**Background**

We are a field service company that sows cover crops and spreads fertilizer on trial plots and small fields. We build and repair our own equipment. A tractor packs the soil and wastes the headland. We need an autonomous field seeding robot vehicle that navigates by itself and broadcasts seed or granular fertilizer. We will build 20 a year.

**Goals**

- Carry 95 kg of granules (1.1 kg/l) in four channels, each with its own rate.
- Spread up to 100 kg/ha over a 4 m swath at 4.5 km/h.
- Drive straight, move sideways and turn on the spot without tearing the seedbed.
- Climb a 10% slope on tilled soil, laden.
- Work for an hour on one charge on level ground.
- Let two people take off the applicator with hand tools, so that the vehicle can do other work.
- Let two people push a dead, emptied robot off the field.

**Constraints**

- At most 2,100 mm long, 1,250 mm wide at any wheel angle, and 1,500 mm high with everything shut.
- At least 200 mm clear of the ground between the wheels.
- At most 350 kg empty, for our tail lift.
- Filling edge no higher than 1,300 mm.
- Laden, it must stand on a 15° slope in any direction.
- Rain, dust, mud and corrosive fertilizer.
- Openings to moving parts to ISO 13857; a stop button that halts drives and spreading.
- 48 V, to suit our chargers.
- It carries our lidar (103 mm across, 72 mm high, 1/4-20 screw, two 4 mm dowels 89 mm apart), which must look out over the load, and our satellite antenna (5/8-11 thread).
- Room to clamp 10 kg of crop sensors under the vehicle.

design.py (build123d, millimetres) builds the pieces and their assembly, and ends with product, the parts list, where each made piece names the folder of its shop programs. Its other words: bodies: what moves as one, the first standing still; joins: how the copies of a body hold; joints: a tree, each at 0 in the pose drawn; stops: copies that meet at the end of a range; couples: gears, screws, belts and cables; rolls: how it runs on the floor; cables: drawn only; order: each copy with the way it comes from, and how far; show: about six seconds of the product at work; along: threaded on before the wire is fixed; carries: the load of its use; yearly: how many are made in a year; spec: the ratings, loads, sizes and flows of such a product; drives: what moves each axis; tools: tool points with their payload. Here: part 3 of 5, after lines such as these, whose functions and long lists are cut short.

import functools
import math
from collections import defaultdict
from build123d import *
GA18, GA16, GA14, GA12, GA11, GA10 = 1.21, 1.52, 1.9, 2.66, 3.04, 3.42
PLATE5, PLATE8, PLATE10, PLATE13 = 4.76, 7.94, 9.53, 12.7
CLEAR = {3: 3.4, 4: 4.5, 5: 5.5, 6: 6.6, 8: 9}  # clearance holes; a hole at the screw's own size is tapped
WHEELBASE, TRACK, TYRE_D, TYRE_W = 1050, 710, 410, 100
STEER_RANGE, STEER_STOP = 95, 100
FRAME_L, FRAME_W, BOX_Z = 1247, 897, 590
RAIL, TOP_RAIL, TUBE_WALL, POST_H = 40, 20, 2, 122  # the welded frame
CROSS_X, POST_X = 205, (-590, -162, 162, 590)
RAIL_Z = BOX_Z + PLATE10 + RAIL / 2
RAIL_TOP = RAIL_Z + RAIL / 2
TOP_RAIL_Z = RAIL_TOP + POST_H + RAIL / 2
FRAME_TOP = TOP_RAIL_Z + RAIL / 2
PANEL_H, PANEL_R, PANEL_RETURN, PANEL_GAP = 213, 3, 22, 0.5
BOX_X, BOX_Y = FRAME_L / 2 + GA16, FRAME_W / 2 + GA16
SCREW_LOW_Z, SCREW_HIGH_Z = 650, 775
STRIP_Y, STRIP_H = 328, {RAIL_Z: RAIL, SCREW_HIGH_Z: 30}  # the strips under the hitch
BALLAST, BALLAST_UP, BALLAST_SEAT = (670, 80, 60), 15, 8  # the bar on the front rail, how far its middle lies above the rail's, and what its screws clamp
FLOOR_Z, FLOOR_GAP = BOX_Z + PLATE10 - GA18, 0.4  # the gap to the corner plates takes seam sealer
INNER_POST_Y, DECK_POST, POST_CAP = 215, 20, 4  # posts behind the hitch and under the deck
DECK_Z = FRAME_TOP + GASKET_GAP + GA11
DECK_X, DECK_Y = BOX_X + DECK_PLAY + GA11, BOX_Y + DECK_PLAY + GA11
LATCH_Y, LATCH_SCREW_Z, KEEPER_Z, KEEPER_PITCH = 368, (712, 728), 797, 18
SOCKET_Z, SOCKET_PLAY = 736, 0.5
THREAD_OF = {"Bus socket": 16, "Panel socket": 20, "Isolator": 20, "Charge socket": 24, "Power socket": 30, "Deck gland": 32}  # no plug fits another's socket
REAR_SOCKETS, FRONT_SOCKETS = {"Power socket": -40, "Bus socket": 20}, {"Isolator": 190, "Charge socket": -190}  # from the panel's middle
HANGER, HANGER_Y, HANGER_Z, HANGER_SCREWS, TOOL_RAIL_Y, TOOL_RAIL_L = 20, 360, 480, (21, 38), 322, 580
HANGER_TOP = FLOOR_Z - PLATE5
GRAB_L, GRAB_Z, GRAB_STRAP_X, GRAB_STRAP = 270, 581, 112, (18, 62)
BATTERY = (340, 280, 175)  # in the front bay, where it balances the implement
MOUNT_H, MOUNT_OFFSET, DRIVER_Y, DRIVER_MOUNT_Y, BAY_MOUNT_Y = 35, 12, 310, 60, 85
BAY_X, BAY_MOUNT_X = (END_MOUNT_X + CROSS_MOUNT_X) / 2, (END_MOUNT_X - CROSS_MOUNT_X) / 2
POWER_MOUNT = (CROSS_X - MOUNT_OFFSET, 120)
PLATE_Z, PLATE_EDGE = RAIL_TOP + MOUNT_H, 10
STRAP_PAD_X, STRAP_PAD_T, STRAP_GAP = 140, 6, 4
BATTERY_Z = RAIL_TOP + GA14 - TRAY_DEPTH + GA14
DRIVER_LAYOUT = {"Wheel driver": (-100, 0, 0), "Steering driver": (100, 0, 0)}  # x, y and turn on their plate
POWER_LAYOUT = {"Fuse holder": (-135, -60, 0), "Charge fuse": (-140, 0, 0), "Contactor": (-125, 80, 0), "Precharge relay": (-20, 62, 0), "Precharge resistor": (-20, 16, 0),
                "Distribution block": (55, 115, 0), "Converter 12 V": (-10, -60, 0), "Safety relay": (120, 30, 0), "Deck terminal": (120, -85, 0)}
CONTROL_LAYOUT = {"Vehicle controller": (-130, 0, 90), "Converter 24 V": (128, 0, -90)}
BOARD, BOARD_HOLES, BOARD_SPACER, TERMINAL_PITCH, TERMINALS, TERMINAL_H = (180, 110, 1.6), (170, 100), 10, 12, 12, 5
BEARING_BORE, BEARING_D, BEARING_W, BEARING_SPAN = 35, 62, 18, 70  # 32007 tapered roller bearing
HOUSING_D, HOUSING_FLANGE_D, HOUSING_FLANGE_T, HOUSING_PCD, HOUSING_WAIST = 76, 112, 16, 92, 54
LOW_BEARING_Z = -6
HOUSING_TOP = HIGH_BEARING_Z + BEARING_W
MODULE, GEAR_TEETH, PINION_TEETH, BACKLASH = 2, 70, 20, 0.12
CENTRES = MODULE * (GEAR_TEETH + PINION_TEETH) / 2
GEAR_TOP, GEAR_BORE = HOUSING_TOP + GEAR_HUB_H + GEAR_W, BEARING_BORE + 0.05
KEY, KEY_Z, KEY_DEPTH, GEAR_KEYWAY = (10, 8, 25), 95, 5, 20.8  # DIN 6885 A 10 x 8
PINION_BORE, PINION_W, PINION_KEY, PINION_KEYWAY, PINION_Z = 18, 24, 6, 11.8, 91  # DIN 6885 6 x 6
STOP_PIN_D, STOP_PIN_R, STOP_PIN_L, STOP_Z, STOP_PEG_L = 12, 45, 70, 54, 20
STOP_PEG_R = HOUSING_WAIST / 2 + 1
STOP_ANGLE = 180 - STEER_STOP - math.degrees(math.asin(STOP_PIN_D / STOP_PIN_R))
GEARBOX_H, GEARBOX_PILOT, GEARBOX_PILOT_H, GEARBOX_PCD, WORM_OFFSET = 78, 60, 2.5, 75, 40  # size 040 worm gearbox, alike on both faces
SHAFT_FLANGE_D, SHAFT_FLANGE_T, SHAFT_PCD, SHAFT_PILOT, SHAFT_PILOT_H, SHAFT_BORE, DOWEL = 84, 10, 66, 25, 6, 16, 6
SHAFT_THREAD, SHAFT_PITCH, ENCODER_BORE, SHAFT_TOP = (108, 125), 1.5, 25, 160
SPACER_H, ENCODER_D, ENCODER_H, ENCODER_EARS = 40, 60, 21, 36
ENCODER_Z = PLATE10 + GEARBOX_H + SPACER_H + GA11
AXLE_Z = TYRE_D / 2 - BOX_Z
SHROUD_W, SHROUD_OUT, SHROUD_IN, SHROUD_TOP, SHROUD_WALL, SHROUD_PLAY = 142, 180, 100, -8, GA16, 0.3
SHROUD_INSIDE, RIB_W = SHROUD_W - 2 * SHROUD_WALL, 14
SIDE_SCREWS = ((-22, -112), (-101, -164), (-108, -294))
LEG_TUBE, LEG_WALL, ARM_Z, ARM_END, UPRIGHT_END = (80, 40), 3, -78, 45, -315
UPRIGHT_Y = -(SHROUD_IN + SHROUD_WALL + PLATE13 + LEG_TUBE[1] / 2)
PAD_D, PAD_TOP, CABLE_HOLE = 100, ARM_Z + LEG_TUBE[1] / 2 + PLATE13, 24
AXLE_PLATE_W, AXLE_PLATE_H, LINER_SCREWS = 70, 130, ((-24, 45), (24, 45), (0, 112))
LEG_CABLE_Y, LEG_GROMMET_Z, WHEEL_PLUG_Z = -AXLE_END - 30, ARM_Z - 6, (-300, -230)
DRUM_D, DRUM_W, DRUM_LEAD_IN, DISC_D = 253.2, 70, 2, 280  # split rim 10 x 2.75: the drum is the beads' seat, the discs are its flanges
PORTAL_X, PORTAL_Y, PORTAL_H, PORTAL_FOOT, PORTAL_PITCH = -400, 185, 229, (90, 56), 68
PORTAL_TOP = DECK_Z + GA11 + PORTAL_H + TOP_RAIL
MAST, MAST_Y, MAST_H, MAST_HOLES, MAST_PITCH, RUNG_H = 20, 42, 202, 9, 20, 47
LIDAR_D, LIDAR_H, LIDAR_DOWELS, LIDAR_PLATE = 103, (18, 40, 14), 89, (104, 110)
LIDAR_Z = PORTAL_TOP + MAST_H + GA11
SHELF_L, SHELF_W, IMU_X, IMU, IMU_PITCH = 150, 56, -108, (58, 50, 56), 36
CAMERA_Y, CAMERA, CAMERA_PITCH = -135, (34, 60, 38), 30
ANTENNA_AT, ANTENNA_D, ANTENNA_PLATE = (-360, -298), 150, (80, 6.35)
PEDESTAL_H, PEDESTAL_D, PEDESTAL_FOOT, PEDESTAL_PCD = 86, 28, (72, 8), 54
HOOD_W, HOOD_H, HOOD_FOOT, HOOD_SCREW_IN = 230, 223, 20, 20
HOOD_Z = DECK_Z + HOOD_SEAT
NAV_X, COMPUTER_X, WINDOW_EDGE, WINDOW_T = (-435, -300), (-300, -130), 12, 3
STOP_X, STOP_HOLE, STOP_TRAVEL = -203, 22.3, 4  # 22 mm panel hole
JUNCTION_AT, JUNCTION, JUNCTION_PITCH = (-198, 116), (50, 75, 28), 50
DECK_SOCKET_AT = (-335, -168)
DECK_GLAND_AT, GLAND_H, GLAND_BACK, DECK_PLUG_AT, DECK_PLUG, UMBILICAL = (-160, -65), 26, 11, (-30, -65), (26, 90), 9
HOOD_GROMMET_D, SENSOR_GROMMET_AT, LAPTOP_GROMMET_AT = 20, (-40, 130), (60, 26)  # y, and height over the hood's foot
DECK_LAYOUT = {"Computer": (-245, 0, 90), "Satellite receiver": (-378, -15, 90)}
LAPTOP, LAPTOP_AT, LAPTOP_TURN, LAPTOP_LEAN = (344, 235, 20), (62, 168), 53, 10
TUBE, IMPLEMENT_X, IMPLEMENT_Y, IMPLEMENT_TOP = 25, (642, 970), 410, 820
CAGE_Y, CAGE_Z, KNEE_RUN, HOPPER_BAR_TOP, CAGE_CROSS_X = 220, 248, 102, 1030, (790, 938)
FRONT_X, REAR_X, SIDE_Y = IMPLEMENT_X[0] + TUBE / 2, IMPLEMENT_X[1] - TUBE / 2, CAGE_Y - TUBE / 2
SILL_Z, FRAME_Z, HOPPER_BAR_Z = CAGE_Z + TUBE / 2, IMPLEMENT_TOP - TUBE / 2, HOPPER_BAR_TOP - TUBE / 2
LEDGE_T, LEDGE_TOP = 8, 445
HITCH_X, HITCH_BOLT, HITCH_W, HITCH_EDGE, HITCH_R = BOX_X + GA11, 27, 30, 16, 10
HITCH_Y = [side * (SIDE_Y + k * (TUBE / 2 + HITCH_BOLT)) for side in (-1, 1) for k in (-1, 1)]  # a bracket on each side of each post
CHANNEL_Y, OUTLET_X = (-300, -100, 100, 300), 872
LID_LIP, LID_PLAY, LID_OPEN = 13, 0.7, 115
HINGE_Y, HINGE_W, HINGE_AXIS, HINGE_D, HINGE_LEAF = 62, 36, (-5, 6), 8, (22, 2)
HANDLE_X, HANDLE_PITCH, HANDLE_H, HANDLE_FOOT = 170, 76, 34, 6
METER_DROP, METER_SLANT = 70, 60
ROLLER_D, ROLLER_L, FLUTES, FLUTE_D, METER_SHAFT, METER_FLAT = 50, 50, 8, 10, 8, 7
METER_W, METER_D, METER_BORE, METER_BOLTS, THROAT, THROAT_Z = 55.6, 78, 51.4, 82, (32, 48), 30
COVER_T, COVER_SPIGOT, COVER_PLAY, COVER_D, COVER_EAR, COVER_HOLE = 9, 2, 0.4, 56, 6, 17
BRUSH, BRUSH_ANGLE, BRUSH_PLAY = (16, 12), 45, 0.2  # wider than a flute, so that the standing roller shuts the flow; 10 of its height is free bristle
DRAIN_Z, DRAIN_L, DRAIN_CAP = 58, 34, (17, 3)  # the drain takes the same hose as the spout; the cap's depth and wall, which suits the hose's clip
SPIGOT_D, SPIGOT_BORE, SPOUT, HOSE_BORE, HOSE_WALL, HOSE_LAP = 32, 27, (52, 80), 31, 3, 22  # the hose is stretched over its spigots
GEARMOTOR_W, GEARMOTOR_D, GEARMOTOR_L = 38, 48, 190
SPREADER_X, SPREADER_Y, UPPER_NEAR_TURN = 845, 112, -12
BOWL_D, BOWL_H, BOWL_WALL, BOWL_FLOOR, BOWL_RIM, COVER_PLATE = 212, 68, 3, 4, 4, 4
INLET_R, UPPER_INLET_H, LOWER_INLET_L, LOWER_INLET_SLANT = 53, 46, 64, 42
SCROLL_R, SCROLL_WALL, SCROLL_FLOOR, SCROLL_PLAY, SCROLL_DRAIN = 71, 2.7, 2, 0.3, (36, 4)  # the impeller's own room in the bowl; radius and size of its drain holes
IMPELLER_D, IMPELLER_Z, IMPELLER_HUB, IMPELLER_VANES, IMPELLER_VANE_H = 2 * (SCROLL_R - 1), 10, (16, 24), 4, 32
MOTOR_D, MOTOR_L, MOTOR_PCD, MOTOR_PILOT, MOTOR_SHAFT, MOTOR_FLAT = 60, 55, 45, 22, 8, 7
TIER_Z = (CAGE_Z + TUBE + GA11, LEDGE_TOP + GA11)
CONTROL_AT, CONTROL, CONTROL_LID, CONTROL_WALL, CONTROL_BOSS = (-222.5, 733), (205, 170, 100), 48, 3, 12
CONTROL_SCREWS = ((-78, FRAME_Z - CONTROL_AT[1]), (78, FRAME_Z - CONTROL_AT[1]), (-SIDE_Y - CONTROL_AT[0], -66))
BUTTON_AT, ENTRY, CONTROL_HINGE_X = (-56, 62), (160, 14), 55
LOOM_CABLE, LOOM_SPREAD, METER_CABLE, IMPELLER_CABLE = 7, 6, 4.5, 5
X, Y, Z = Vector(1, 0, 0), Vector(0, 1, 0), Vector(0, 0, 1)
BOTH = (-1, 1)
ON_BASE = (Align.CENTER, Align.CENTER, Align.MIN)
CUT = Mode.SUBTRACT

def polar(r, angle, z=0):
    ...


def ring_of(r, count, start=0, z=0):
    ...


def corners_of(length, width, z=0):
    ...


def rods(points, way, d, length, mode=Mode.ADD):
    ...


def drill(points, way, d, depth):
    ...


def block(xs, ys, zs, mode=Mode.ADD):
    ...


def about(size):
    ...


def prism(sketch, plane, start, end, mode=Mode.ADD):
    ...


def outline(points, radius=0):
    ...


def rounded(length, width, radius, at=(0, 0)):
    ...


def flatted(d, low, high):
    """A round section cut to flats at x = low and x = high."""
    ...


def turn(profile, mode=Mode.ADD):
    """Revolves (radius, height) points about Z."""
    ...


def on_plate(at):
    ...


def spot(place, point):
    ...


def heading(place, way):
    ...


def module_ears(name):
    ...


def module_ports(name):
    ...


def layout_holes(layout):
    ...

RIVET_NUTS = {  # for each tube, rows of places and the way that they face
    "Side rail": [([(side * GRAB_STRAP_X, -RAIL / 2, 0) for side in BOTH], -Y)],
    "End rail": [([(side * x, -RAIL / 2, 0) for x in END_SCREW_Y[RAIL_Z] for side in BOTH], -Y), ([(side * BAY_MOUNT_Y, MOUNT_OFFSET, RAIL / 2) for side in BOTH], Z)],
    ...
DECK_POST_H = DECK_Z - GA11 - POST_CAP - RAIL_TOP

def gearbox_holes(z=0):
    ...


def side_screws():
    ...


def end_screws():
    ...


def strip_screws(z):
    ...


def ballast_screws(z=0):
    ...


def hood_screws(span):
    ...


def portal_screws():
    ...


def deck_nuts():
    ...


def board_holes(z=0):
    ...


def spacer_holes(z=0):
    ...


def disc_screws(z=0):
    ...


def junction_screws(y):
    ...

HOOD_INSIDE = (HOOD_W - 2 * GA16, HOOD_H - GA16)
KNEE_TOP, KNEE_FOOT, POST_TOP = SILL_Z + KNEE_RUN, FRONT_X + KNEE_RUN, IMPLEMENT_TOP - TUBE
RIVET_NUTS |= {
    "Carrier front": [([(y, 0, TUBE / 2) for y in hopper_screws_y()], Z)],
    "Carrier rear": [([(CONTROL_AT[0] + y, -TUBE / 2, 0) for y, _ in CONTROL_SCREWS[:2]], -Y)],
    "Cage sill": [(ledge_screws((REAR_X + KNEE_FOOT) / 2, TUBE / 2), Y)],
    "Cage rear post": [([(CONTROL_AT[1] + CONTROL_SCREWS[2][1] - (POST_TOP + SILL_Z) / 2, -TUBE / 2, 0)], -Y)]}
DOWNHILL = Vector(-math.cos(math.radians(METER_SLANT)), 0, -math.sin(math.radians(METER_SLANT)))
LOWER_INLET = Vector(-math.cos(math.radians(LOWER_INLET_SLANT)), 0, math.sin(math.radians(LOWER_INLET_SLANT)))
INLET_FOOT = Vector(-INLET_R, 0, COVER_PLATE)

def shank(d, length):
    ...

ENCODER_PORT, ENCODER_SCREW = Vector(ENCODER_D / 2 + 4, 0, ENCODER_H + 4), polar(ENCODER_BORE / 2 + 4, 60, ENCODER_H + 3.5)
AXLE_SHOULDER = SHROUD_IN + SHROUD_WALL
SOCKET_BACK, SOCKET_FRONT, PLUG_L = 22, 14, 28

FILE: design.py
def make_sensor(sizes, holes):
    with BuildPart() as sensor:
        Box(*sizes, align=ON_BASE)
        fillet(sensor.edges().group_by(Axis.Z)[1] + sensor.edges().group_by(Axis.Z)[2], 4)
        drill(holes, Z, 4, 10)
    return sensor.part


STOP_BASE_H, STOP_BACK = 32, 40


def make_stop_base():
    with BuildPart() as base:
        turn([(0, -STOP_BACK), (11, -STOP_BACK), (11, 0), (14.5, 0), (14.5, STOP_BASE_H), (6.05, STOP_BASE_H), (6.05, 16), (8.1, 16), (8.1, 12 - STOP_TRAVEL), (0, 12 - STOP_TRAVEL)])
    return base.part


def make_stop_head():
    under = STOP_BASE_H + STOP_TRAVEL + 0.5
    with BuildPart() as head:
        turn([(0, 12), (8, 12), (8, 16), (6, 16), (6, under), (23, under), (24, under + 41), (0, under + 42)])
        fillet(head.edges().filter_by(GeomType.CIRCLE).sort_by(SortBy.RADIUS)[-1], 5)
    return head.part


def make_laptop():
    width, depth, high = LAPTOP
    with BuildPart() as laptop:
        prism(rounded(width, depth, 10, (0, -depth / 2)), Plane.XY, 0, high)
        with Locations((0, -80, high)):
            with GridLocations(21, 21, 14, 5):
                Box(17, 17, 2)
        prism(rounded(100, 56, 3, (0, 40 - depth)), Plane.XY, high - 0.6, high, CUT)
        prism(rounded(width, depth - 15, 10, (0, (depth - 15) / 2)), LAPTOP_SCREEN, -7, 0)
    return laptop.part


LAPTOP_SCREEN = Plane((0, -9, LAPTOP[2] - 5), x_dir=X, z_dir=(0, -math.cos(math.radians(LAPTOP_LEAN)), math.sin(math.radians(LAPTOP_LEAN))))


def make_slab(length, width, high, radius):
    with BuildPart() as slab:
        prism(rounded(length, width, radius), Plane.XY, 0, high)
    return slab.part


def make_mouse():
    with BuildPart() as mouse:
        for z, size in ((0, (50, 28)), (10, (54, 31)), (24, (42, 25)), (35, (16, 10))):
            with BuildSketch(Plane.XY.offset(z)):
                Ellipse(*size)
        loft()
    return mouse.part


def make_hinge_leaf():
    """The leaf on the hopper, with two knuckles and the pin; the axis is Y."""
    wall, (length, t) = -HINGE_AXIS[0], HINGE_LEAF
    with BuildPart() as leaf:
        block((wall - t, wall), about(HINGE_W), (-HINGE_AXIS[1] - length, -HINGE_AXIS[1]))
        for side in BOTH:
            rods([(0, side * HINGE_W / 2, 0)], Y * -side, HINGE_D, 9)
            block((wall - t - 1, wall - 1.2), (side * HINGE_W / 2, side * (HINGE_W / 2 - 9)), (-HINGE_AXIS[1] - 2, 0))
        rods([(0, -HINGE_W / 2, 0)], Y, 4, HINGE_W)
    return leaf.part


def make_hinge_flap():
    """The leaf on the lid; its heel meets the other leaf when the lid is open."""
    wall, (length, t), knuckle = -HINGE_AXIS[0], HINGE_LEAF, HINGE_W - 18.4
    under = GA18 - HINGE_AXIS[1]
    with BuildPart() as flap:
        block((wall + 1, wall + length), about(HINGE_W), (under, under + t))
        block((1, wall + 2), about(knuckle), (under, under + t + 1))
        rods([(0, -knuckle / 2, 0)], Y, HINGE_D, knuckle)
        with Locations(Rot(0, LID_OPEN, 0) * Pos(wall - t - 2, 0, -5)):
            Box(4, knuckle - 1, 10)
        drill([(0, -HINGE_W / 2, 0)], Y, 4.1, HINGE_W)
    return flap.part


def make_lid_handle():
    foot, top = HANDLE_PITCH / 2 + 11, HANDLE_PITCH / 2 + 5
    with BuildPart() as handle:
        prism(outline([(-foot, 0), (foot, 0), (top, HANDLE_H), (-top, HANDLE_H)]), Plane.YZ, -11, 11)
        prism(outline([(-13, 0), (13, 0), (8, HANDLE_H), (-8, HANDLE_H)]), Plane.XZ, -foot, foot, Mode.INTERSECT)
        fillet(handle.edges().group_by(Axis.Z)[-1], 3)
        prism(rounded(HANDLE_PITCH - 22, 2 * (HANDLE_H - 8), 7), Plane.YZ, -13, 13, CUT)
        for z, d in ((0, CLEAR[5]), (HANDLE_FOOT, 9.5)):
            drill([(0, side * HANDLE_PITCH / 2, z) for side in BOTH], Z, d, HANDLE_H)
    return handle.part


GEARMOTOR_AXIS, GEARMOTOR_PORT = 21, GEARMOTOR_L + 25


def gearmotor_sleeve(play):
    return [(0, 0.5 - 20 * play), (8 + play, 0.5 - 20 * play), (8 + play, 10 - play), (17 + play, 10 - play), (17 + play, 22 + play), (8 + play, 22 + play), (8 + play, 35 + play), (0, 35 + play)]


def make_meter_gearbox():
    with BuildPart() as case:
        prism(rounded(50, 56, 7, (0, 2)), Plane.XY, 0, GEARMOTOR_W)
        prism(rounded(METER_BOLTS + 2 * COVER_EAR, 2 * COVER_EAR, COVER_EAR - 1), Plane.XY, 0, 12)
        rods([(0, 30, GEARMOTOR_AXIS)], Y, GEARMOTOR_D, 7)
        turn(gearmotor_sleeve(0.05), CUT)
        drill([(side * METER_BOLTS / 2, 0, 0) for side in BOTH], Z, 4, 10)
    return case.part


def make_meter_motor():
    with BuildPart() as motor:
        rods([(0, 37, GEARMOTOR_AXIS)], Y, GEARMOTOR_D, 68)
        rods([(0, 105, GEARMOTOR_AXIS)], Y, 32, 58)
        prism(rounded(44, 45, 15, (0, GEARMOTOR_L - 7.5)), Plane.XY, GEARMOTOR_AXIS - 19, GEARMOTOR_AXIS + 19)
        rods([(0, GEARMOTOR_PORT, GEARMOTOR_AXIS)], -Y, 10, 12)
    return motor.part


def make_meter_motor_cage():
    with BuildPart() as cage:
        rods([(0, y, GEARMOTOR_AXIS) for y in (105, 118, 156)], Y, GEARMOTOR_D - 2, 4)
        rods([(p.X, 106, GEARMOTOR_AXIS + p.Y) for p in ring_of(20, 6)], Y, 4, 52)
        drill([(0, 100, GEARMOTOR_AXIS)], Y, 32, 70)
    return cage.part


def make_meter_output():
    with BuildPart() as sleeve:
        turn(gearmotor_sleeve(0))
        prism(flatted(METER_SHAFT + 0.02, -METER_SHAFT, METER_FLAT - METER_SHAFT / 2 + 0.02), Plane.XY, 0, 35, CUT)
    return sleeve.part


def make_brush():
    with BuildPart() as brush:
        Box(BRUSH[0], THROAT[1] - 2 * BRUSH_PLAY, BRUSH[1])
    return brush.part


def make_drain_cap():
    """Its open end is z = 0."""
    (depth, wall), r = DRAIN_CAP, SPIGOT_D / 2
    with BuildPart() as cap:
        turn([(HOSE_BORE / 2, 0), (r + wall, 0), (r + wall, depth + wall - 1), (r + wall - 1, depth + wall), (0, depth + wall), (0, depth), (HOSE_BORE / 2, depth)])
    return cap.part


def make_thumb_screw():
    with BuildPart() as screw:
        turn([(0, 9.5), (7.5, 9.5), (8, 9), (8, 6), (4, 6), (4, 0), *shank(4, 8)])
    return screw.part


MOTOR_PORT = Vector(MOTOR_D / 2 + 8, 0, 12 - MOTOR_L)


def motor_rotor(play):
    return [(0, 6 - MOTOR_L - play), (5 + play, 6 - MOTOR_L - play), (5 + play, -42 - play), (18 + play, -42 - play), (18 + play, play - 10), (5.5 + play, play - 10), (5.5 + play, IMPELLER_Z), (0, IMPELLER_Z)]


def make_spreader_motor():
    with BuildPart() as motor:
        rods([(0, 0, 0)], -Z, MOTOR_D, MOTOR_L)
        chamfer(motor.edges().group_by(Axis.Z)[0], 2)
        rods([(0, 0, 0)], Z, MOTOR_PILOT, BOWL_FLOOR + SCROLL_FLOOR)
        rods([MOTOR_PORT], -X, 11, 10)
        turn(motor_rotor(0.05), CUT)
        drill(ring_of(MOTOR_PCD / 2, 4, 45), -Z, 4, 8)
    return motor.part


def make_spreader_rotor():
    top = IMPELLER_Z + IMPELLER_HUB[1]
    with BuildPart() as rotor:
        turn(motor_rotor(0))
        prism(flatted(MOTOR_SHAFT, -MOTOR_SHAFT, MOTOR_FLAT - MOTOR_SHAFT / 2), Plane.XY, IMPELLER_Z, top - 0.5)
        drill([(0, 0, top)], -Z, 4, 13)
    return rotor.part


def hose_ends(side, tier):
    """Where a hose begins on its spreader and ends on its meter, each with its way in."""
    lid = spreader_place(side, tier) * Pos(0, 0, BOWL_H)
    way, length = (Z, UPPER_INLET_H) if tier else (LOWER_INLET, LOWER_INLET_L)
    meter = Vector(OUTLET_X, side * CHANNEL_Y[3 - tier], IMPLEMENT_TOP - METER_DROP)
    return (spot(lid, INLET_FOOT + way * (length - HOSE_LAP)), heading(lid, way)), (meter + DOWNHILL * (SPOUT[1] - HOSE_LAP), DOWNHILL)


def make_hose(side, tier):
    (start, up), (end, down) = hose_ends(side, tier)
    between = [] if tier else [Vector(x, side * y, z) for x, y, z in ((704, 196, 494), (748, 270, 566))]
    with BuildPart() as hose:
        with BuildLine() as path:
            FilletPolyline(*[p - start for p in (start, start + up * 54, *between, end + down * 54, end)], radius=50)
        with BuildSketch(Plane((0, 0, 0), z_dir=up)):
            Circle(SPIGOT_D / 2 + HOSE_WALL)
            Circle(HOSE_BORE / 2, mode=CUT)
        sweep(path=path.wire())
    return hose.part


def make_hose_clip():
    d = SPIGOT_D + 2 * HOSE_WALL
    with BuildPart() as clip:
        Cylinder(d / 2 + 0.8, 9, align=ON_BASE)
        rods([(d / 2 + 4, -10, 4.5)], Y, 8, 20)
        Hole(d / 2)
    return clip.part


def terminal_x(k):
    """The row leaves the middle free for a screw."""
    return (k - TERMINALS / 2 + (k >= TERMINALS / 2)) * TERMINAL_PITCH


ENTRY_Z = CONTROL_BOSS + BOARD[2] + TERMINAL_H


def make_control_box():
    """Its back is z = 0."""
    length, width, depth = CONTROL
    with BuildPart() as case:
        prism(rounded(length, width, 9), Plane.XY, 0, depth)
        prism(rounded(length + 6, width + 6, 12), Plane.XY, depth - 10, depth)
        prism(rounded(length - 2 * CONTROL_WALL, width - 2 * CONTROL_WALL, 6), Plane.XY, CONTROL_WALL, depth, CUT)
        rods(board_holes(), Z, 8, CONTROL_BOSS)
        drill(board_holes(CONTROL_BOSS), -Z, 2.3, 10)
        drill(CONTROL_SCREWS, Z, CLEAR[5], CONTROL_WALL)
        drill([(-length / 2, *BUTTON_AT)], X, STOP_HOLE, CONTROL_WALL)
        prism(rounded(*ENTRY, 4, (0, ENTRY_Z)), Plane.XZ, width / 2 - CONTROL_WALL, width / 2, CUT)
    return case.part


def make_control_lid():
    length, width, _ = CONTROL
    with BuildPart() as lid:
        prism(rounded(length, width, 9), Plane.XY, 0, CONTROL_LID)
        fillet(lid.edges().group_by(Axis.Z)[-1], 4)
        prism(rounded(length + 6, width + 6, 12), Plane.XY, 0, 14)
        prism(rounded(length - 2 * CONTROL_WALL, width - 2 * CONTROL_WALL, 6), Plane.XY, 0, CONTROL_LID - CONTROL_WALL, CUT)
        for side in BOTH:  # catches
            rim = width / 2 + 3
            catch = outline([(side * y, z) for y, z in ((rim - 1, 13), (rim + 5, 13), (rim + 2.2, -4), (rim + 2.2, -15), (rim + 0.6, -15), (rim - 0.7, -10.1), (rim + 0.2, -10.1), (rim + 0.2, 8), (rim - 1, 8))])
            for x in (-CONTROL_HINGE_X, CONTROL_HINGE_X):
                prism(catch, Plane.YZ, x - 14, x + 14)
        knuckle = Vector(0, rim + 7, 5)  # the upper pair are its hinges
        rods([knuckle + X * (side * CONTROL_HINGE_X - 12) for side in BOTH], X, 11, 24)
        rods([knuckle - X * CONTROL_HINGE_X], X, 4, 2 * CONTROL_HINGE_X)
    return lid.part


def make_cable_entry():
    """A rubber strip with a lip each side of the wall; z = 0 is the wall's outer face."""
    with BuildPart() as strip:
        prism(rounded(ENTRY[0] + 6, ENTRY[1] + 6, 6), Plane.XY, 0, 3)
        prism(rounded(*ENTRY, 4), Plane.XY, -CONTROL_WALL, 0)
        prism(rounded(ENTRY[0] + 2, ENTRY[1] + 2, 5), Plane.XY, -CONTROL_WALL - 2, -CONTROL_WALL)
        for k, d in enumerate([LOOM_CABLE] * 3 + [METER_CABLE] * 4 + [IMPELLER_CABLE] * 4):  # the twelfth way stays shut
            drill([(terminal_x(k), 0, 3)], -Z, d, CONTROL_WALL + 5)
    return strip.part


BUTTON_BACK = 30


def make_button_body():
    with BuildPart() as body:
        turn([(0, -BUTTON_BACK), (11, -BUTTON_BACK), (11, 0), (15, 0), (15, 9), (14, 11), (12, 11), (12, 4), (0, 4)])
    return body.part


def make_knob(d, high):
    with BuildPart() as knob:
        Cylinder(d / 2, high, align=ON_BASE)
        fillet(knob.edges().group_by(Axis.Z)[-1], 1.5)
    return knob.part


# Places, in the order of assembly. Weldments are coated before anything is screwed to them.
# Screws in metal threads go in with medium thread locker, which also seals those that pass the deck.
places, bodies, order, joins = defaultdict(list), defaultdict(list, frame=[]), [], []
joints, stops, couples, drives, cables, wheels = [], [], [], [], [], []
HERE = Location()
HALVES = (HERE, Rot(0, 0, 180))  # near and far, or rear and front


def lay(origin, x_way, y_way):
    return Plane(Vector(origin), x_dir=x_way, z_dir=x_way.cross(y_way)).location


def facing(origin, way):
    return Plane(Vector(origin), z_dir=way).location


def fit(piece, place, body="frame"):
    """One more copy of a piece; gives its name."""
    places[piece].append(place)
    bodies[body].append(f"{piece}-{len(places[piece])}")
    return bodies[body][-1]


def put(steps, copies, way, travel):
    copies = [copies] if isinstance(copies, str) else list(copies)
    steps.append({"put": copies, "from": tuple(way.normalized()), "travel": travel})
    return copies[0]


def bring(steps, name, inner, way=None, travel=None, path=None):
    """A group that is built aside, and then brought to its place."""
    steps.append({"group": name, "steps": inner})
    steps.append({"put": [f"@{name}"], "path": [tuple(move) for move in path]} if path else {"put": [f"@{name}"], "from": tuple(way.normalized()), "travel": travel})


def start(*copies):
    return [{"put": list(copies)}]


def fasten(steps, piece, frame, points, out=Z, body="frame", travel=None):
    """Screws, nuts or washers at points of a frame, their heads toward out."""
    copies = [fit(piece, frame * facing(p, out), body) for p in points]
    length = piece.rpartition("x")[2]
    put(steps, copies, heading(frame, out), travel or (float(length) + 2 if length.isdigit() else 14))
    return copies


def join(how, first, *others):
    joins.extend([first, other, how] for other in others)


def set_rivet_nuts(steps, *tubes):
    for name in tubes:
        piece, number = name.rsplit("-", 1)
        for points, out in RIVET_NUTS[piece]:
            join("crimp", name, *fasten(steps, "Rivet nut M5", places[piece][int(number) - 1], points, out))


def clinch(steps, sheet, size, frame, points, out=-Z, body="frame"):
    """Presses nuts into the face of a sheet that looks toward out."""
    hard = sheet.startswith(("Hopper", "Sieve"))  # stainless sheet needs a harder nut
    join("press", sheet, *fasten(steps, f"{'Hard clinch' if hard else 'Clinch'} nut M{size}", frame, points, out, body))


def hinge(name, on, at, axis, **more):
    joints.append({"name": name, "type": "hinge", "on": on, "moves": name, "at": tuple(at), "axis": tuple(axis), **more})

def lead(d, finish, points, on=()):
    """A cable along a line whose corners are rounded; on names the bodies of its first points."""
    points, radius = [Vector(p) for p in points], 3.3 * d
    on = [*on, *["frame"] * len(points)]
    ways = [(b - a).normalized() for a, b in zip(points, points[1:])]
    through = [[on[0], tuple(points[0]), tuple(ways[0])]]
    for body, corner, a, b in zip(on[1:], points[1:], ways, ways[1:]):
        reach = radius * math.tan(math.radians(a.get_angle(b)) / 2)
        through += [[body, tuple(corner - a * reach), tuple(a)], [body, tuple(corner + b * reach), tuple(b)]][reach < 0.01:]
    cables.append({"d": d, "finish": finish, "through": through + [[on[len(points) - 1], tuple(points[-1]), tuple(ways[-1])]]})


def at_height(point, z):
    return Vector(point.X, point.Y, z)


def harness(d, finish, a, b, z, on=()):
    """A cable that rises from a, crosses the box at height z and drops to b; a or b may be a list of points that lead up to the rise."""
    a, b = (end if isinstance(end, list) else [end] for end in (a, b))
    first, last = at_height(a[-1], z), at_height(b[-1], z)
    corner = [Vector(last.X, first.Y, z)] if min(abs(first.X - last.X), abs(first.Y - last.Y)) > 7 * d else []
    lead(d, finish, [*a, first, *corner, last, *reversed(b)], on)


def spreader_place(side, tier):
    return Location((SPREADER_X, side * SPREADER_Y, TIER_Z[tier]), (0, 0, UPPER_NEAR_TURN if (side, tier) == (-1, 1) else 0))


def mount_modules(steps, plate, layout):
    """Screws electrical units to a plate; gives the places of their sockets."""
    ports = {}
    for name, at in layout.items():
        place = plate * on_plate(at)
        put(steps, fit(name, place), Z, 120)
        fasten(steps, "Button screw M4x10", place * Pos(0, 0, 3), module_ears(name))
        ports[name] = [spot(place, p) for p in module_ports(name)]
    return ports


def panel_part(steps, piece, face, wall):
    """A socket, switch or gland through a panel, with its nut behind."""
    d = THREAD_OF[piece]
    put(steps, fit(piece, face), heading(face, Z), 30)
    fasten(steps, "Thin nut M20" if d == 20 else f"Panel nut M{d}", face, [(0, 0, -wall)], -Z, travel=24)


# The welded chassis frame
CORNERS = {"rear near": (1, -1, 135), "rear far": (1, 1, 225), "front far": (-1, 1, 315), "front near": (-1, -1, 45)}
corner_place = {name: Location((i * WHEELBASE / 2, j * TRACK / 2, BOX_Z), (0, 0, angle)) for name, (i, j, angle) in CORNERS.items()}
leg_place = {name: Location((i * WHEELBASE / 2, j * TRACK / 2, BOX_Z), (0, 0, 90 + 90 * j)) for name, (i, j, _) in CORNERS.items()}
side_rails = [fit("Side rail", half * Pos(0, (RAIL - FRAME_W) / 2, RAIL_Z)) for half in HALVES]
order += start(side_rails[0])
end_rails = [fit("End rail", half * Location(((FRAME_L - RAIL) / 2, 0, RAIL_Z), (0, 0, 90))) for half in HALVES]
cross_rails = [fit("Cross rail", half * Location((CROSS_X, 0, RAIL_Z), (0, 0, 90))) for half in HALVES]
put(order, end_rails + cross_rails, Z, 60)
put(order, side_rails[1], Y, 60)
for rail in side_rails:
    join("weld", rail, *end_rails, *cross_rails)  # MIG
corner_plates = [fit("Corner plate", corner_place[name] * (Location((0, 0, PLATE10), (180, 0, 0)) if i == j else HERE)) for name, (i, j, _) in CORNERS.items()]
put(order, corner_plates, -Z, 40)
for plate, (i, j, _) in zip(corner_plates, CORNERS.values()):
    join("weld", plate, side_rails[j > 0], end_rails[i < 0])
top_rails, frame_posts = [], []
for half, rail in zip(HALVES, side_rails):
    posts = [fit("Frame post", half * lay((x, (TOP_RAIL - FRAME_W) / 2, RAIL_TOP + POST_H / 2), Z, Y)) for x in POST_X]
    put(order, posts, Z, 40)
    top_rails.append(put(order, fit("Top side rail", half * Pos(0, (TOP_RAIL - FRAME_W) / 2, TOP_RAIL_Z)), Z, 40))
    join("weld", rail, *posts)
    join("weld", top_rails[-1], *posts)
    frame_posts += posts
top_end_rails = [put(order, fit("Top end rail", half * Location(((FRAME_L - TOP_RAIL) / 2, 0, TOP_RAIL_Z), (0, 0, 90))), Z, 60) for half in HALVES]
for rail in top_end_rails:
    join("weld", rail, *top_rails)
for rail, piece, z in ((end_rails[0], "End rail sleeve", RAIL_Z), (top_end_rails[0], "Top rail sleeve", SCREW_HIGH_Z)):
    join("weld", rail, *fasten(order, piece, HERE, [(FRAME_L / 2, y, z) for y in HITCH_Y], -X, travel=RAIL + 2))
deck_posts = corners_of(2 * CROSS_X, 2 * INNER_POST_Y, RAIL_TOP + DECK_POST_H)
for top in deck_posts:
    join("weld", put(order, fit("Deck post", lay(top - Z * (DECK_POST_H / 2), Z, Y)), Z, 20), cross_rails[top.X < 0])
for side in BOTH:
    join("weld", put(order, fit("Hitch post", lay(((FRAME_L - RAIL) / 2, side * INNER_POST_Y, RAIL_TOP + POST_H / 2), Z, Y)), -X, 60), end_rails[0], top_end_rails[0])
join("weld", put(order, fit("Floor", Pos(0, 0, FLOOR_Z)), -Z, 40), *side_rails, *end_rails, *cross_rails)  # stitched, then sealed
set_rivet_nuts(order, *side_rails, *end_rails, *cross_rails, *frame_posts, *top_rails, *top_end_rails)
for k, cap in enumerate(fasten(order, "Post cap", HERE, deck_posts), 1):
    join("press", f"Deck post-{k}", cap)

# Tool carrier and panels. The panels are bedded on the rails in polyurethane sealant, which also fills their corner seams
for k, x in enumerate((-CROSS_X, CROSS_X)):
    bar = fit("Hanger bar", lay((x, 0, HANGER_Z), Y, Z))
    steps = start(bar)
    for side in BOTH:
        post = put(steps, fit("Hanger post", lay((x, side * HANGER_Y, (HANGER_TOP + HANGER_Z) / 2), Z, Y * -side)), Z, 40)
        join("weld", post, bar, put(steps, fit("Hanger foot", Location((x, side * HANGER_Y, HANGER_TOP), (0, 0, 90 - 90 * side))), Z, 20))
    set_rivet_nuts(steps, bar)
    bring(order, f"hanger {k + 1}", steps, -Z, 40)
    fasten(order, "Socket screw M5x16", Pos(x, 0, HANGER_TOP), [(0, side * (HANGER_Y + y), 0) for side in BOTH for y in HANGER_SCREWS], -Z)
for side in BOTH:
    place = Pos(0, side * TOOL_RAIL_Y, HANGER_Z + HANGER)
    put(order, fit("Tool rail", place), X, TOOL_RAIL_L)
    fasten(order, "Button screw M5x12", place, [(n * CROSS_X, 0, TUBE_WALL - HANGER / 2) for n in BOTH], travel=HANGER + 14)
end_faces = [half * lay((FRAME_L / 2, 0, BOX_Z), Y, Z) for half in HALVES]
for face, piece, sockets in zip(end_faces, ("Rear panel", "Front panel"), (REAR_SOCKETS, FRONT_SOCKETS)):
    panel = fit(piece, face)
    steps = start(panel)
    clinch(steps, panel, 4, face, [(side * LATCH_Y, z - BOX_Z, 0) for side in BOTH for z in LATCH_SCREW_Z])
    for part, y in sockets.items():
        panel_part(steps, part, face * Pos(y, SOCKET_Z - BOX_Z, GA16), GA16)
    bring(order, piece.lower(), steps, heading(face, Z), 50)
    fasten(order, "Button screw M5x12", face, [p for p in end_screws() if abs(p[0]) > STRIP_Y or piece == "Front panel" and p[1] > RAIL_TOP - BOX_Z])
ballast = end_faces[1] * Pos(0, RAIL_Z - BOX_Z + BALLAST_UP, GA16)
put(order, fit("Ballast bar", ballast), -X, 30)
fasten(order, "Button screw M5x20", ballast, ballast_screws(BALLAST_SEAT), travel=BALLAST[2] + 15)
for k, half in enumerate(HALVES):
    face, out = half * Pos(0, -BOX_Y, BOX_Z), heading(half, -Y)
    put(order, fit("Side panel", face), out, 50)
    fasten(order, "Button screw M5x12", face, side_screws(), -Y)
    rail = fit("Grab rail", half * Pos(0, -BOX_Y - PLATE5 - HANGER / 2, GRAB_Z))
    steps = start(rail)
    straps = [fit("Grab strap", half * lay((side * GRAB_STRAP_X, -BOX_Y, RAIL_Z), X, Z)) for side in BOTH]
    put(steps, straps, -out, 20)
    join("weld", rail, *straps)
    bring(order, f"grab rail {k + 1}", steps, out, 30)
    fasten(order, "Button screw M5x16", half, [(side * GRAB_STRAP_X, -BOX_Y - PLATE5, RAIL_Z) for side in BOTH], -Y)
for p in corners_of(FRAME_L + GA16, 2 * (BOX_Y - PANEL_RETURN) - PANEL_GAP, BOX_Z):
    order.append({"put": [fit("Seam sealant", Pos(p))], "in_place": "poured"})
    join("glue", order[-1]["put"][0], "Rear panel-1" if p.X > 0 else "Front panel-1", f"Side panel-{1 + (p.Y > 0)}")
for z, rail, strip, bolt in ((RAIL_Z, RAIL, "Lower hitch strip", "Bolt M8x65"), (SCREW_HIGH_Z, TOP_RAIL, "Upper hitch strip", "Bolt M8x45")):
    face, row = lay((BOX_X, 0, z), Y, Z), [(0, y, z) for y in HITCH_Y]
    put(order, fit(strip, face), X, 20)
    fasten(order, "Button screw M5x16", face, strip_screws(z))
    put(order, [fit("Hitch bracket", Location((HITCH_X, side * SIDE_Y + k * TUBE / 2, z), (90 + 90 * k, 0, 0))) for side in BOTH for k in BOTH], X, 30)
    fasten(order, bolt, Pos(HITCH_X + PLATE8, 0, 0), row, X)
    fasten(order, "Lock nut M8", Pos(FRAME_L / 2 - rail, 0, 0), row, -X, travel=16)

# Steering units, legs and wheels
servo_place = {}
for name, (i, j, _) in CORNERS.items():
    corner, leg, steer, wheel, pinion = corner_place[name], leg_place[name], f"{name} steering", f"{name} wheel", f"{name} pinion"
    inward = heading(leg, Y)
    housing = fit("Bearing housing", corner)
    steps = start(housing)
    for side in BOTH:
        way = polar(1, side * STOP_ANGLE)
        join("press", housing, put(steps, fit("Stop peg", corner * facing(polar(STOP_PEG_R, side * STOP_ANGLE, STOP_Z), way)), heading(corner, way), 12))
    for seat, way in ((corner * Pos(0, 0, LOW_BEARING_Z), -Z), (corner * Location((0, 0, HOUSING_TOP), (180, 0, 0)), Z)):
        join("press", housing, put(steps, [fit("Bearing cup", seat), fit("Bearing cone", seat, steer)], way, 40))
    join("press", housing, put(steps, fit("Lip seal", corner * Pos(0, 0, -HOUSING_FLANGE_T)), -Z, 20))
    bring(order, f"{name} housing", steps, -Z, 100)
    fasten(order, "Socket screw M8x25", corner, ring_of(HOUSING_PCD / 2, 6, 30, -HOUSING_FLANGE_T), -Z)
    seat = corner * Pos(CENTRES, 0, PLATE10)
    turned_over = Location((0, 0, GEARBOX_H), (180, 0, 0)) if i == j else HERE  # so that every servo lies clear of the middle of its bay
    servo_place[name] = seat * Pos(0, -2 * WORM_OFFSET * (i == j), 0)
    gearbox, output = fit("Steering gearbox", seat * turned_over), fit("Gearbox output", seat * Rot(0, 0, 180 / PINION_TEETH), pinion)
    put(order, [gearbox, fit("Steering servo", servo_place[name]), output], Z, 240)
    fasten(order, "Button screw M6x20", corner, gearbox_holes(), -Z)

    shaft = fit("Steering shaft", corner, steer)
    steps = start(shaft)
    join("press", shaft, *fasten(steps, "Shaft bung", corner, [(0, 0, PAD_TOP - SHAFT_PILOT_H)], -Z, steer))  # grips the cable at the foot, so that it twists all the way up the bore
    join("press", shaft, *fasten(steps, "Shaft bush", corner, [(0, 0, SHAFT_TOP)], body=steer))
    bring(order, f"{name} shaft", steps, -Z, 200)
    put(order, fit("Gear key", corner * lay((BEARING_BORE / 2 - KEY_DEPTH, 0, KEY_Z), Z, -Y), steer), heading(corner, X), 12)
    gear = fit("Steering gear", corner * Pos(0, 0, HOUSING_TOP), steer)
    steps = start(gear)
    join("press", gear, put(steps, fit("Stop pin", corner * Pos(-STOP_PIN_R, 0, GEAR_TOP - STOP_PIN_L), steer), -Z, 25))
    bring(order, f"{name} gear", steps, Z, 170)
    fasten(order, "Ring nut", corner, [(0, 0, GEAR_TOP)], body=steer, travel=55)  # presses the gear on the upper cone, and is drawn up until the shaft takes 1.5 N m to turn
    small = put(order, fit("Steering pinion", corner * Location((CENTRES, 0, PINION_Z), (0, 0, 180 / PINION_TEETH)), pinion), Z, 40)
    fasten(order, "Shaft washer M6", corner, [(CENTRES, 0, PINION_Z + PINION_W)], body=pinion)
    fasten(order, "Button screw M6x12", corner, [(CENTRES, 0, PINION_Z + PINION_W + 2)], body=pinion)
    fasten(order, "Spacer M6", corner, spacer_holes(PLATE10 + GEARBOX_H))
    plate = fit("Encoder plate", corner * Pos(0, 0, ENCODER_Z - GA11))
    steps = start(plate)
    clinch(steps, plate, 4, corner, [(0, side * ENCODER_EARS, ENCODER_Z - GA11) for side in BOTH])
    bring(order, f"{name} encoder plate", steps, Z, 40)
    fasten(order, "Button screw M6x12", corner, spacer_holes(ENCODER_Z))
    put(order, [fit("Encoder hub", corner * Pos(0, 0, ENCODER_Z), steer), fit("Encoder body", corner * Pos(0, 0, ENCODER_Z))], Z, 40)
    fasten(order, "Set screw M3x4", corner * Pos(0, 0, ENCODER_Z), [ENCODER_SCREW], polar(1, 60), steer)
    fasten(order, "Button screw M4x10", corner, [(0, side * ENCODER_EARS, ENCODER_Z + 3) for side in BOTH])

    arm = fit("Leg arm", leg * lay((0, (ARM_END + UPRIGHT_Y) / 2, ARM_Z), Y, Z), steer)
    steps = start(arm)
    upright = put(steps, fit("Leg upright", leg * lay((0, UPRIGHT_Y, (ARM_Z + UPRIGHT_END) / 2), Z, Y), steer), -Z, 60)
    pad = put(steps, fit("Leg pad", leg * Pos(0, 0, PAD_TOP - PLATE13), steer), Z, 20)
    axle = leg * lay((0, 0, AXLE_Z), X, Z)
    join("weld", upright, arm, put(steps, fit("Axle plate", axle * Pos(0, 0, AXLE_SHOULDER), steer), inward, 20))
    join("weld", arm, pad)
    join("snap", upright, *fasten(steps, "Leg grommet", leg, [(0, UPRIGHT_Y - LEG_TUBE[1] / 2, LEG_GROMMET_Z)], -Y, steer))
    join("press", pad, put(steps, fit("Flange dowel", leg * Pos(polar(SHAFT_PCD / 2, 90, PAD_TOP - 11)), steer), Z, 14))
    bring(order, f"{name} leg", steps, -Z, 30)
    fasten(order, "Socket screw M8x25", leg, ring_of(SHAFT_PCD / 2, 4, 45, PAD_TOP - PLATE13 - LEG_WALL), -Z, steer, travel=LEG_TUBE[1] + 25)
    liner = fit("Leg liner", leg, steer)
    steps = start(liner)
    ribs = [fit("Liner rib", leg * lay((x, 0, 0), Y, Z), steer) for x in (-SHROUD_INSIDE / 2, SHROUD_INSIDE / 2 - PLATE5)]
    put(steps, ribs, Z - inward, 30)
    join("weld", liner, *ribs)
    bring(order, f"{name} liner", steps, inward, 250)
    fasten(order, "Button screw M5x12", axle, [(x, z, SHROUD_IN) for x, z in LINER_SCREWS], -Z, steer)
    stator, drum = fit("Hub motor axle", axle, steer), fit("Hub motor drum", axle, wheel)
    steps = start(stator, drum)
    tyre = put(steps, fit("Tyre", axle * Rot(0, 180 * (inward.Y < 0), 0), wheel), inward, 100)
    join("press", drum, tyre)
    for face in (axle * Pos(0, 0, DRUM_W / 2), axle * Rot(180, 0, 0) * Pos(0, 0, DRUM_W / 2)):
        put(steps, fit("Wheel disc", face, wheel), heading(face, Z), 110)
        fasten(steps, "Button screw M6x16", face, disc_screws(PLATE5), body=wheel)
    bring(order, wheel, steps, inward, 200)
    fasten(order, "Washer M20", axle, [(0, 0, AXLE_SHOULDER + PLATE13)], body=steer, travel=24)
    fasten(order, "Axle nut", axle, [(0, 0, AXLE_SHOULDER + PLATE13 + 3)], body=steer, travel=22)
    join("glue", upright, put(order, fit("Wheel plug", leg, steer), -inward, 20))
    shroud = fit("Leg shroud", leg, steer)
    steps = start(shroud)
    join("weld", shroud, put(steps, fit("Leg skirt", leg, steer), inward, 120))
    bring(order, f"{name} shroud", steps, -inward, 200)
    put(order, fit("Leg head", leg, steer), inward, 140)
    for side in BOTH:
        fasten(order, "Button screw M4x6", leg, [(side * SHROUD_W / 2, y, z) for y, z in SIDE_SCREWS], X * side, steer)

    hinge(steer, "frame", corner.position, Z, range=[-STEER_RANGE, STEER_RANGE])
    hinge(wheel, steer, axle.position, -Y)
    hinge(pinion, "frame", seat.position, Z)
    couples.append({"follows": pinion, "drive": steer, "ratio": -GEAR_TEETH / PINION_TEETH, "between": [small, gear]})
    drives.append({"joint": steer, "by": [gearbox, output], "rated": 80, "peak": 135, "speed": 60, "brake": False})  # 1.27 N m x 25 x 3.5 at 72%; the driver keeps the peak to the gearbox's 39 N m
    drives.append({"joint": wheel, "by": [stator, drum], "rated": 66, "peak": 100, "speed": 400, "brake": True})  # 5.2 N m at 1000 rpm x 15 at 85%: 5 km/h; the driver keeps the peak to 20 A
    wheels.append([wheel, tyre])

# Battery and electronics
front_bay = Pos(-BAY_X, 0, 0)
put(order, fit("Battery tray", front_bay * Pos(0, 0, RAIL_TOP)), Z, 220)
put(order, fit("Battery", front_bay * Pos(0, 0, BATTERY_Z)), Z, 220)
for side in BOTH:  # the pads are laid on sticky side up, and stay with their strap when the battery is changed
    pads = fasten(order, "Strap pad", front_bay * Pos(0, side * BAY_MOUNT_Y, BATTERY_Z + BATTERY[2]), [(k * STRAP_PAD_X, 0, 0) for k in BOTH])
    join("glue", put(order, fit("Battery strap", front_bay * Pos(0, side * BAY_MOUNT_Y, RAIL_TOP + GA14)), Z, 220), *pads)
fasten(order, "Button screw M5x16", front_bay, corners_of(2 * BAY_MOUNT_X, 2 * BAY_MOUNT_Y, RAIL_TOP + GA14 + GA11))
ports = {}
for key, piece, at, mounts, layout in (
        (-1, "Driver plate", (0, -DRIVER_Y), (CROSS_X, DRIVER_MOUNT_Y), DRIVER_LAYOUT), (1, "Driver plate", (0, DRIVER_Y), (CROSS_X, DRIVER_MOUNT_Y), DRIVER_LAYOUT),
        ("power", "Power plate", (0, 0), POWER_MOUNT, POWER_LAYOUT), ("control", "Control plate", (BAY_X, 0), (BAY_MOUNT_X, BAY_MOUNT_Y), CONTROL_LAYOUT)):
    top, feet = Pos(*at, PLATE_Z + GA11), corners_of(2 * mounts[0], 2 * mounts[1])
    fasten(order, "Rubber mount", Pos(*at, RAIL_TOP), feet)
    place = Pos(*at, PLATE_Z)
    plate = fit(piece, place)
    steps = start(plate)
    clinch(steps, plate, 4, place, layout_holes(layout))
    if key == "control":
        clinch(steps, plate, 3, place * Rot(0, 0, 90), board_holes())
    bring(order, f"electronics plate {len(ports) + 1}", steps, Z, 150)
    fasten(order, "Button screw M5x10", top, feet)
    ports[key] = mount_modules(order, top, layout)
chassis_board = Location((BAY_X, 0, PLATE_Z + GA11 + BOARD_SPACER), (0, 0, 90))
fasten(order, "Spacer M3", chassis_board, board_holes(-BOARD_SPACER))
put(order, fit("Output board", chassis_board), Z, 130)
fasten(order, "Button screw M3x6", chassis_board, board_holes(BOARD[2]))

# The deck, built on the bench
deck_top = Pos(0, 0, DECK_Z)
deck = fit("Deck", deck_top)
deck_steps = start(deck)
for size, points in deck_nuts().items():
    clinch(deck_steps, deck, size, deck_top * Pos(0, 0, -GA11), points)
ports["deck"] = mount_modules(deck_steps, deck_top, DECK_LAYOUT)
deck_gland, deck_socket, deck_plug = deck_top * Pos(DECK_GLAND_AT), deck_top * Pos(DECK_SOCKET_AT), deck_top * Pos(*DECK_PLUG_AT, -GA11)
panel_part(deck_steps, "Deck gland", deck_gland, GA11)
panel_part(deck_steps, "Panel socket", deck_socket, GA11)
fasten(deck_steps, "Plug", deck_socket, [(0, 0, SOCKET_FRONT)])
join("glue", deck, put(deck_steps, fit("Deck plug", deck_plug), -Z, 20), put(deck_steps, fit("Hood gasket", deck_top), Z, 80))
hood_foot, wall_z = Pos(0, 0, HOOD_Z), HOOD_Z + HOOD_INSIDE[1] / 2
covers = [fit(piece, hood_foot) for piece in ("Navigation hood", "Computer hood")]
steps = start(covers[0])
put(steps, covers[1], X, 20)
walls = [put(steps, fit(piece, hood_foot), Y, 20) for piece in ("Navigation wall", "Computer wall")]
hood_end = put(steps, fit("Hood end", lay((NAV_X[0], 0, wall_z), Y, Z)), -X, 20)
window_frame = put(steps, fit("Window frame", lay((COMPUTER_X[1] - GA16, 0, wall_z), Y, Z)), X, 20)
for cover, wall, end in zip(covers, walls, (hood_end, window_frame)):  # TIG, continuous
    join("weld", cover, wall)
    join("weld", end, cover, wall)
for pair in (covers, walls):  # the two hoods are butted and welded into one rain-tight room
    join("weld", *pair)
sensor_grommet = lay((NAV_X[0], SENSOR_GROMMET_AT[0], HOOD_Z + SENSOR_GROMMET_AT[1]), Y, -Z)
join("snap", hood_end, put(steps, fit("Hood grommet", sensor_grommet), -X, 10))
window = fit("Window", lay((COMPUTER_X[1] - GA16 - WINDOW_T, 0, wall_z), Y, Z))
steps.append({"put": [window], "path": [(-20, 0, 0), (0, 0, -HOOD_H)]})
window_hole = Vector(COMPUTER_X[1] - GA16, LAPTOP_GROMMET_AT[0], HOOD_Z + LAPTOP_GROMMET_AT[1])
join("glue", window_frame, window)
join("snap", window, put(steps, fit("Window grommet", facing(window_hole, X)), X, 10))
stop_place = hood_foot * Pos(STOP_X, 0, HOOD_H)
stop_pair = [fit("Stop head", stop_place, "stop button"), fit("Stop base", stop_place)]
put(steps, stop_pair, Z, STOP_BACK + 5)
fasten(steps, "Button nut M22", stop_place, [(0, 0, -GA16)], -Z, travel=STOP_BACK + 5)
joints.append({"name": "stop button", "type": "slide", "on": "frame", "moves": "stop button", "at": tuple(stop_place.position), "axis": (0, 0, -1), "range": [0, STOP_TRAVEL], "holds_by": stop_pair})
stops += [{"joint": "stop button", "at": end, "between": stop_pair} for end in (0, STOP_TRAVEL)]
junction = lay((JUNCTION_AT[0], -HOOD_W / 2, HOOD_Z + JUNCTION_AT[1]), X, Z)
put(steps, fit("Junction box", junction), -Y, 20)
fasten(steps, "Button screw M4x8", hood_foot, junction_screws(GA16 - HOOD_W / 2), Y)
bring(deck_steps, "hoods", steps, Z, 100)
fasten(deck_steps, "Button screw M4x10", hood_foot * Pos(0, 0, GA16), hood_screws(NAV_X) + hood_screws(COMPUTER_X))

portal = Pos(PORTAL_X, 0, PORTAL_TOP)
bar = fit("Portal bar", portal * Location((0, 0, -TOP_RAIL / 2), (0, 0, 90)))
steps = start(bar)
for side in BOTH:
    post = put(steps, fit("Portal post", lay((PORTAL_X, side * PORTAL_Y, DECK_Z + GA11 + PORTAL_H / 2), Z, Y)), -Z, 20)
    join("weld", post, bar, put(steps, fit("Portal foot", Pos(PORTAL_X, side * PORTAL_Y, DECK_Z)), -Z, 20))
masts = [fit("Mast post", portal * lay((0, side * MAST_Y, MAST_H / 2), Z, Y)) for side in BOTH]
put(steps, masts, Z, 20)
rung = put(steps, fit("Mast rung", portal * Location((0, 0, RUNG_H), (0, 0, 90))), X, 30)
shelf = portal * Pos(0, 0, RUNG_H + MAST / 2)
join("weld", rung, *masts, put(steps, fit("Sensor shelf", shelf), -X, 40))
join("weld", put(steps, fit("Lidar plate", portal * Pos(0, 0, MAST_H)), Z, 20), *masts)
join("weld", bar, *masts)
lidar = Pos(PORTAL_X, 0, LIDAR_Z)
put(steps, [fit("Lidar base", lidar), fit("Lidar window", lidar * Pos(0, 0, LIDAR_H[0])), fit("Lidar cap", lidar * Pos(0, 0, sum(LIDAR_H[:2])))], Z, 20)
fasten(steps, "Lidar screw", lidar, [(0, 0, -GA11)], -Z)
imu, camera = shelf * Pos(IMU_X, 0, PLATE5), portal * Pos(0, CAMERA_Y, 0)
IMU_HOLES, CAMERA_HOLES = [(side * IMU_PITCH / 2, 0, 0) for side in BOTH], [(0, side * CAMERA_PITCH / 2, 0) for side in BOTH]
put(steps, [fit("Inertial sensor", imu), fit("Camera", camera)], Z, 20)
fasten(steps, "Button screw M4x12", imu * Pos(0, 0, -PLATE5), IMU_HOLES, -Z)
fasten(steps, "Button screw M4x8", camera * Pos(0, 0, -TUBE_WALL), CAMERA_HOLES, -Z, travel=TOP_RAIL + 10)
bring(deck_steps, "portal", steps, Z, 260)
fasten(deck_steps, "Button screw M5x10", deck_top * Pos(0, 0, GA11), portal_screws())
pedestal = deck_top * Pos(*ANTENNA_AT, ANTENNA_PLATE[1])
put(deck_steps, fit("Antenna plate", deck_top * Pos(ANTENNA_AT)), Z, 20)
put(deck_steps, fit("Antenna pedestal", pedestal), Z, 20)
fasten(deck_steps, "Button screw M5x20", pedestal, ring_of(PEDESTAL_PCD / 2, 3, 0, PEDESTAL_FOOT[1]))
antenna = pedestal * Pos(0, 0, PEDESTAL_H)
put(deck_steps, [fit("Antenna", antenna), fit("Antenna bumper", antenna * Pos(0, 0, 24))], Z, 25)
for half in HALVES:
    for side in BOTH:
        place = half * lay((DECK_X, side * LATCH_Y, KEEPER_Z), Y, Z)
        put(deck_steps, fit("Latch keeper", place), heading(place, Z), 10)
        fasten(deck_steps, "Button screw M3x4", place, [(k * KEEPER_PITCH / 2, 0, 1) for k in BOTH])
join("glue", put(order, fit("Deck gasket", Pos(0, 0, FRAME_TOP)), Z, 10), *top_rails)
bring(order, "deck", deck_steps, Z, 60)
for k, (half, side) in enumerate((half, side) for half in HALVES for side in BOTH):
    place = half * lay((BOX_X, side * LATCH_Y, LATCH_SCREW_Z[0]), Y, Z)
    latch = fit("Toggle latch", place)
    order.append({"put": [latch], "path": [(0, 0, 4.5), tuple(heading(place, Z * 30))]})
    fasten(order, "Button screw M4x6", place, [(0, z - LATCH_SCREW_Z[0], 1.5) for z in LATCH_SCREW_Z])
    join("clamp", latch, f"Latch keeper-{k + 1}")
socket_place = {name: face * Pos(y, SOCKET_Z - BOX_Z, GA16) for face, sockets in zip(end_faces, (REAR_SOCKETS, FRONT_SOCKETS)) for name, y in sockets.items()}
for piece, socket in (("Power plug", "Power socket"), ("Bus plug", "Bus socket"), ("Charge cap", "Charge socket")):
    fasten(order, piece, socket_place[socket], [(0, 0, SOCKET_FRONT)])

# The implement's welded frame
MIDDLE_X = (FRONT_X + REAR_X) / 2
front = fit("Carrier front", Location((FRONT_X, 0, FRAME_Z), (0, 0, -90)))
implement = start(front)
sides = [put(implement, fit("Carrier side", Location((MIDDLE_X, side * (IMPLEMENT_Y - TUBE / 2), FRAME_Z), (0, 0, 90 + 90 * side))), Z, 40) for side in BOTH]
rear = put(implement, fit("Carrier rear", Location((REAR_X, 0, FRAME_Z), (0, 0, 90))), X, 40)
posts = [fit("Hopper post", lay((FRONT_X, side * (IMPLEMENT_Y - TUBE / 2), (HOPPER_BAR_Z + IMPLEMENT_TOP) / 2), -Z, Y * -side)) for side in BOTH]
put(implement, posts, Z, 40)
join("weld", put(implement, fit("Hopper bar", lay((FRONT_X, 0, HOPPER_BAR_Z), -Y, -Z)), Z, 40), *posts)
join("weld", front, *sides, *posts)
join("weld", rear, *sides)
sills, backs = [], []
for side in BOTH:
    y, out = side * SIDE_Y, Y * side
    post = put(implement, fit("Cage front post", lay((FRONT_X, y, (POST_TOP + KNEE_TOP) / 2), -Z, X)), out, 40)
    knee = put(implement, fit("Cage knee", lay(((FRONT_X + KNEE_FOOT) / 2, y, (KNEE_TOP + SILL_Z) / 2), X - Z, X + Z)), out, 40)
    sills.append(put(implement, fit("Cage sill", lay(((KNEE_FOOT + REAR_X) / 2, y, SILL_Z), X, Z)), out, 40))
    backs.append(put(implement, fit("Cage rear post", lay((REAR_X, y, (POST_TOP + SILL_Z) / 2), Z, -X)), out, 40))
    ledge = put(implement, fit("Cage ledge", lay((MIDDLE_X, y, LEDGE_TOP - LEDGE_T / 2), X, Z)), out, 40)
    sleeves = fasten(implement, "Cage sleeve", HERE, [(FRONT_X, y - side * TUBE / 2, z) for z in (RAIL_Z, SCREW_HIGH_Z)], out, travel=TUBE + 2)
    join("weld", post, front, knee, ledge, *sleeves)
    join("weld", backs[-1], rear, sills[-1], ledge)
    join("weld", knee, sills[-1])
for x in CAGE_CROSS_X:
    join("weld", put(implement, fit("Cage cross", Location((x, 0, SILL_Z), (0, 0, 90))), -Z, 40), *sills)
set_rivet_nuts(implement, front, rear, *sills, backs[0])

# Spreaders, hoses and vanes
VANES = {(-1, 0): ((0, 8, (-138, 20)), (1, 42, (-128, 20))), (1, 0): ((1, 25, (-112, 112)),), (1, 1): ((0, 0, (-76, 20)),), (-1, 1): ()}  # pivot, setting, free swing
HOSES = {(-1, 0): "Near long hose", (1, 0): "Far long hose", (-1, 1): "Near short hose", (1, 1): "Far short hose"}
SPREADER_LIFT, SPREADER_INSET = 80, 37
motor_place = {}
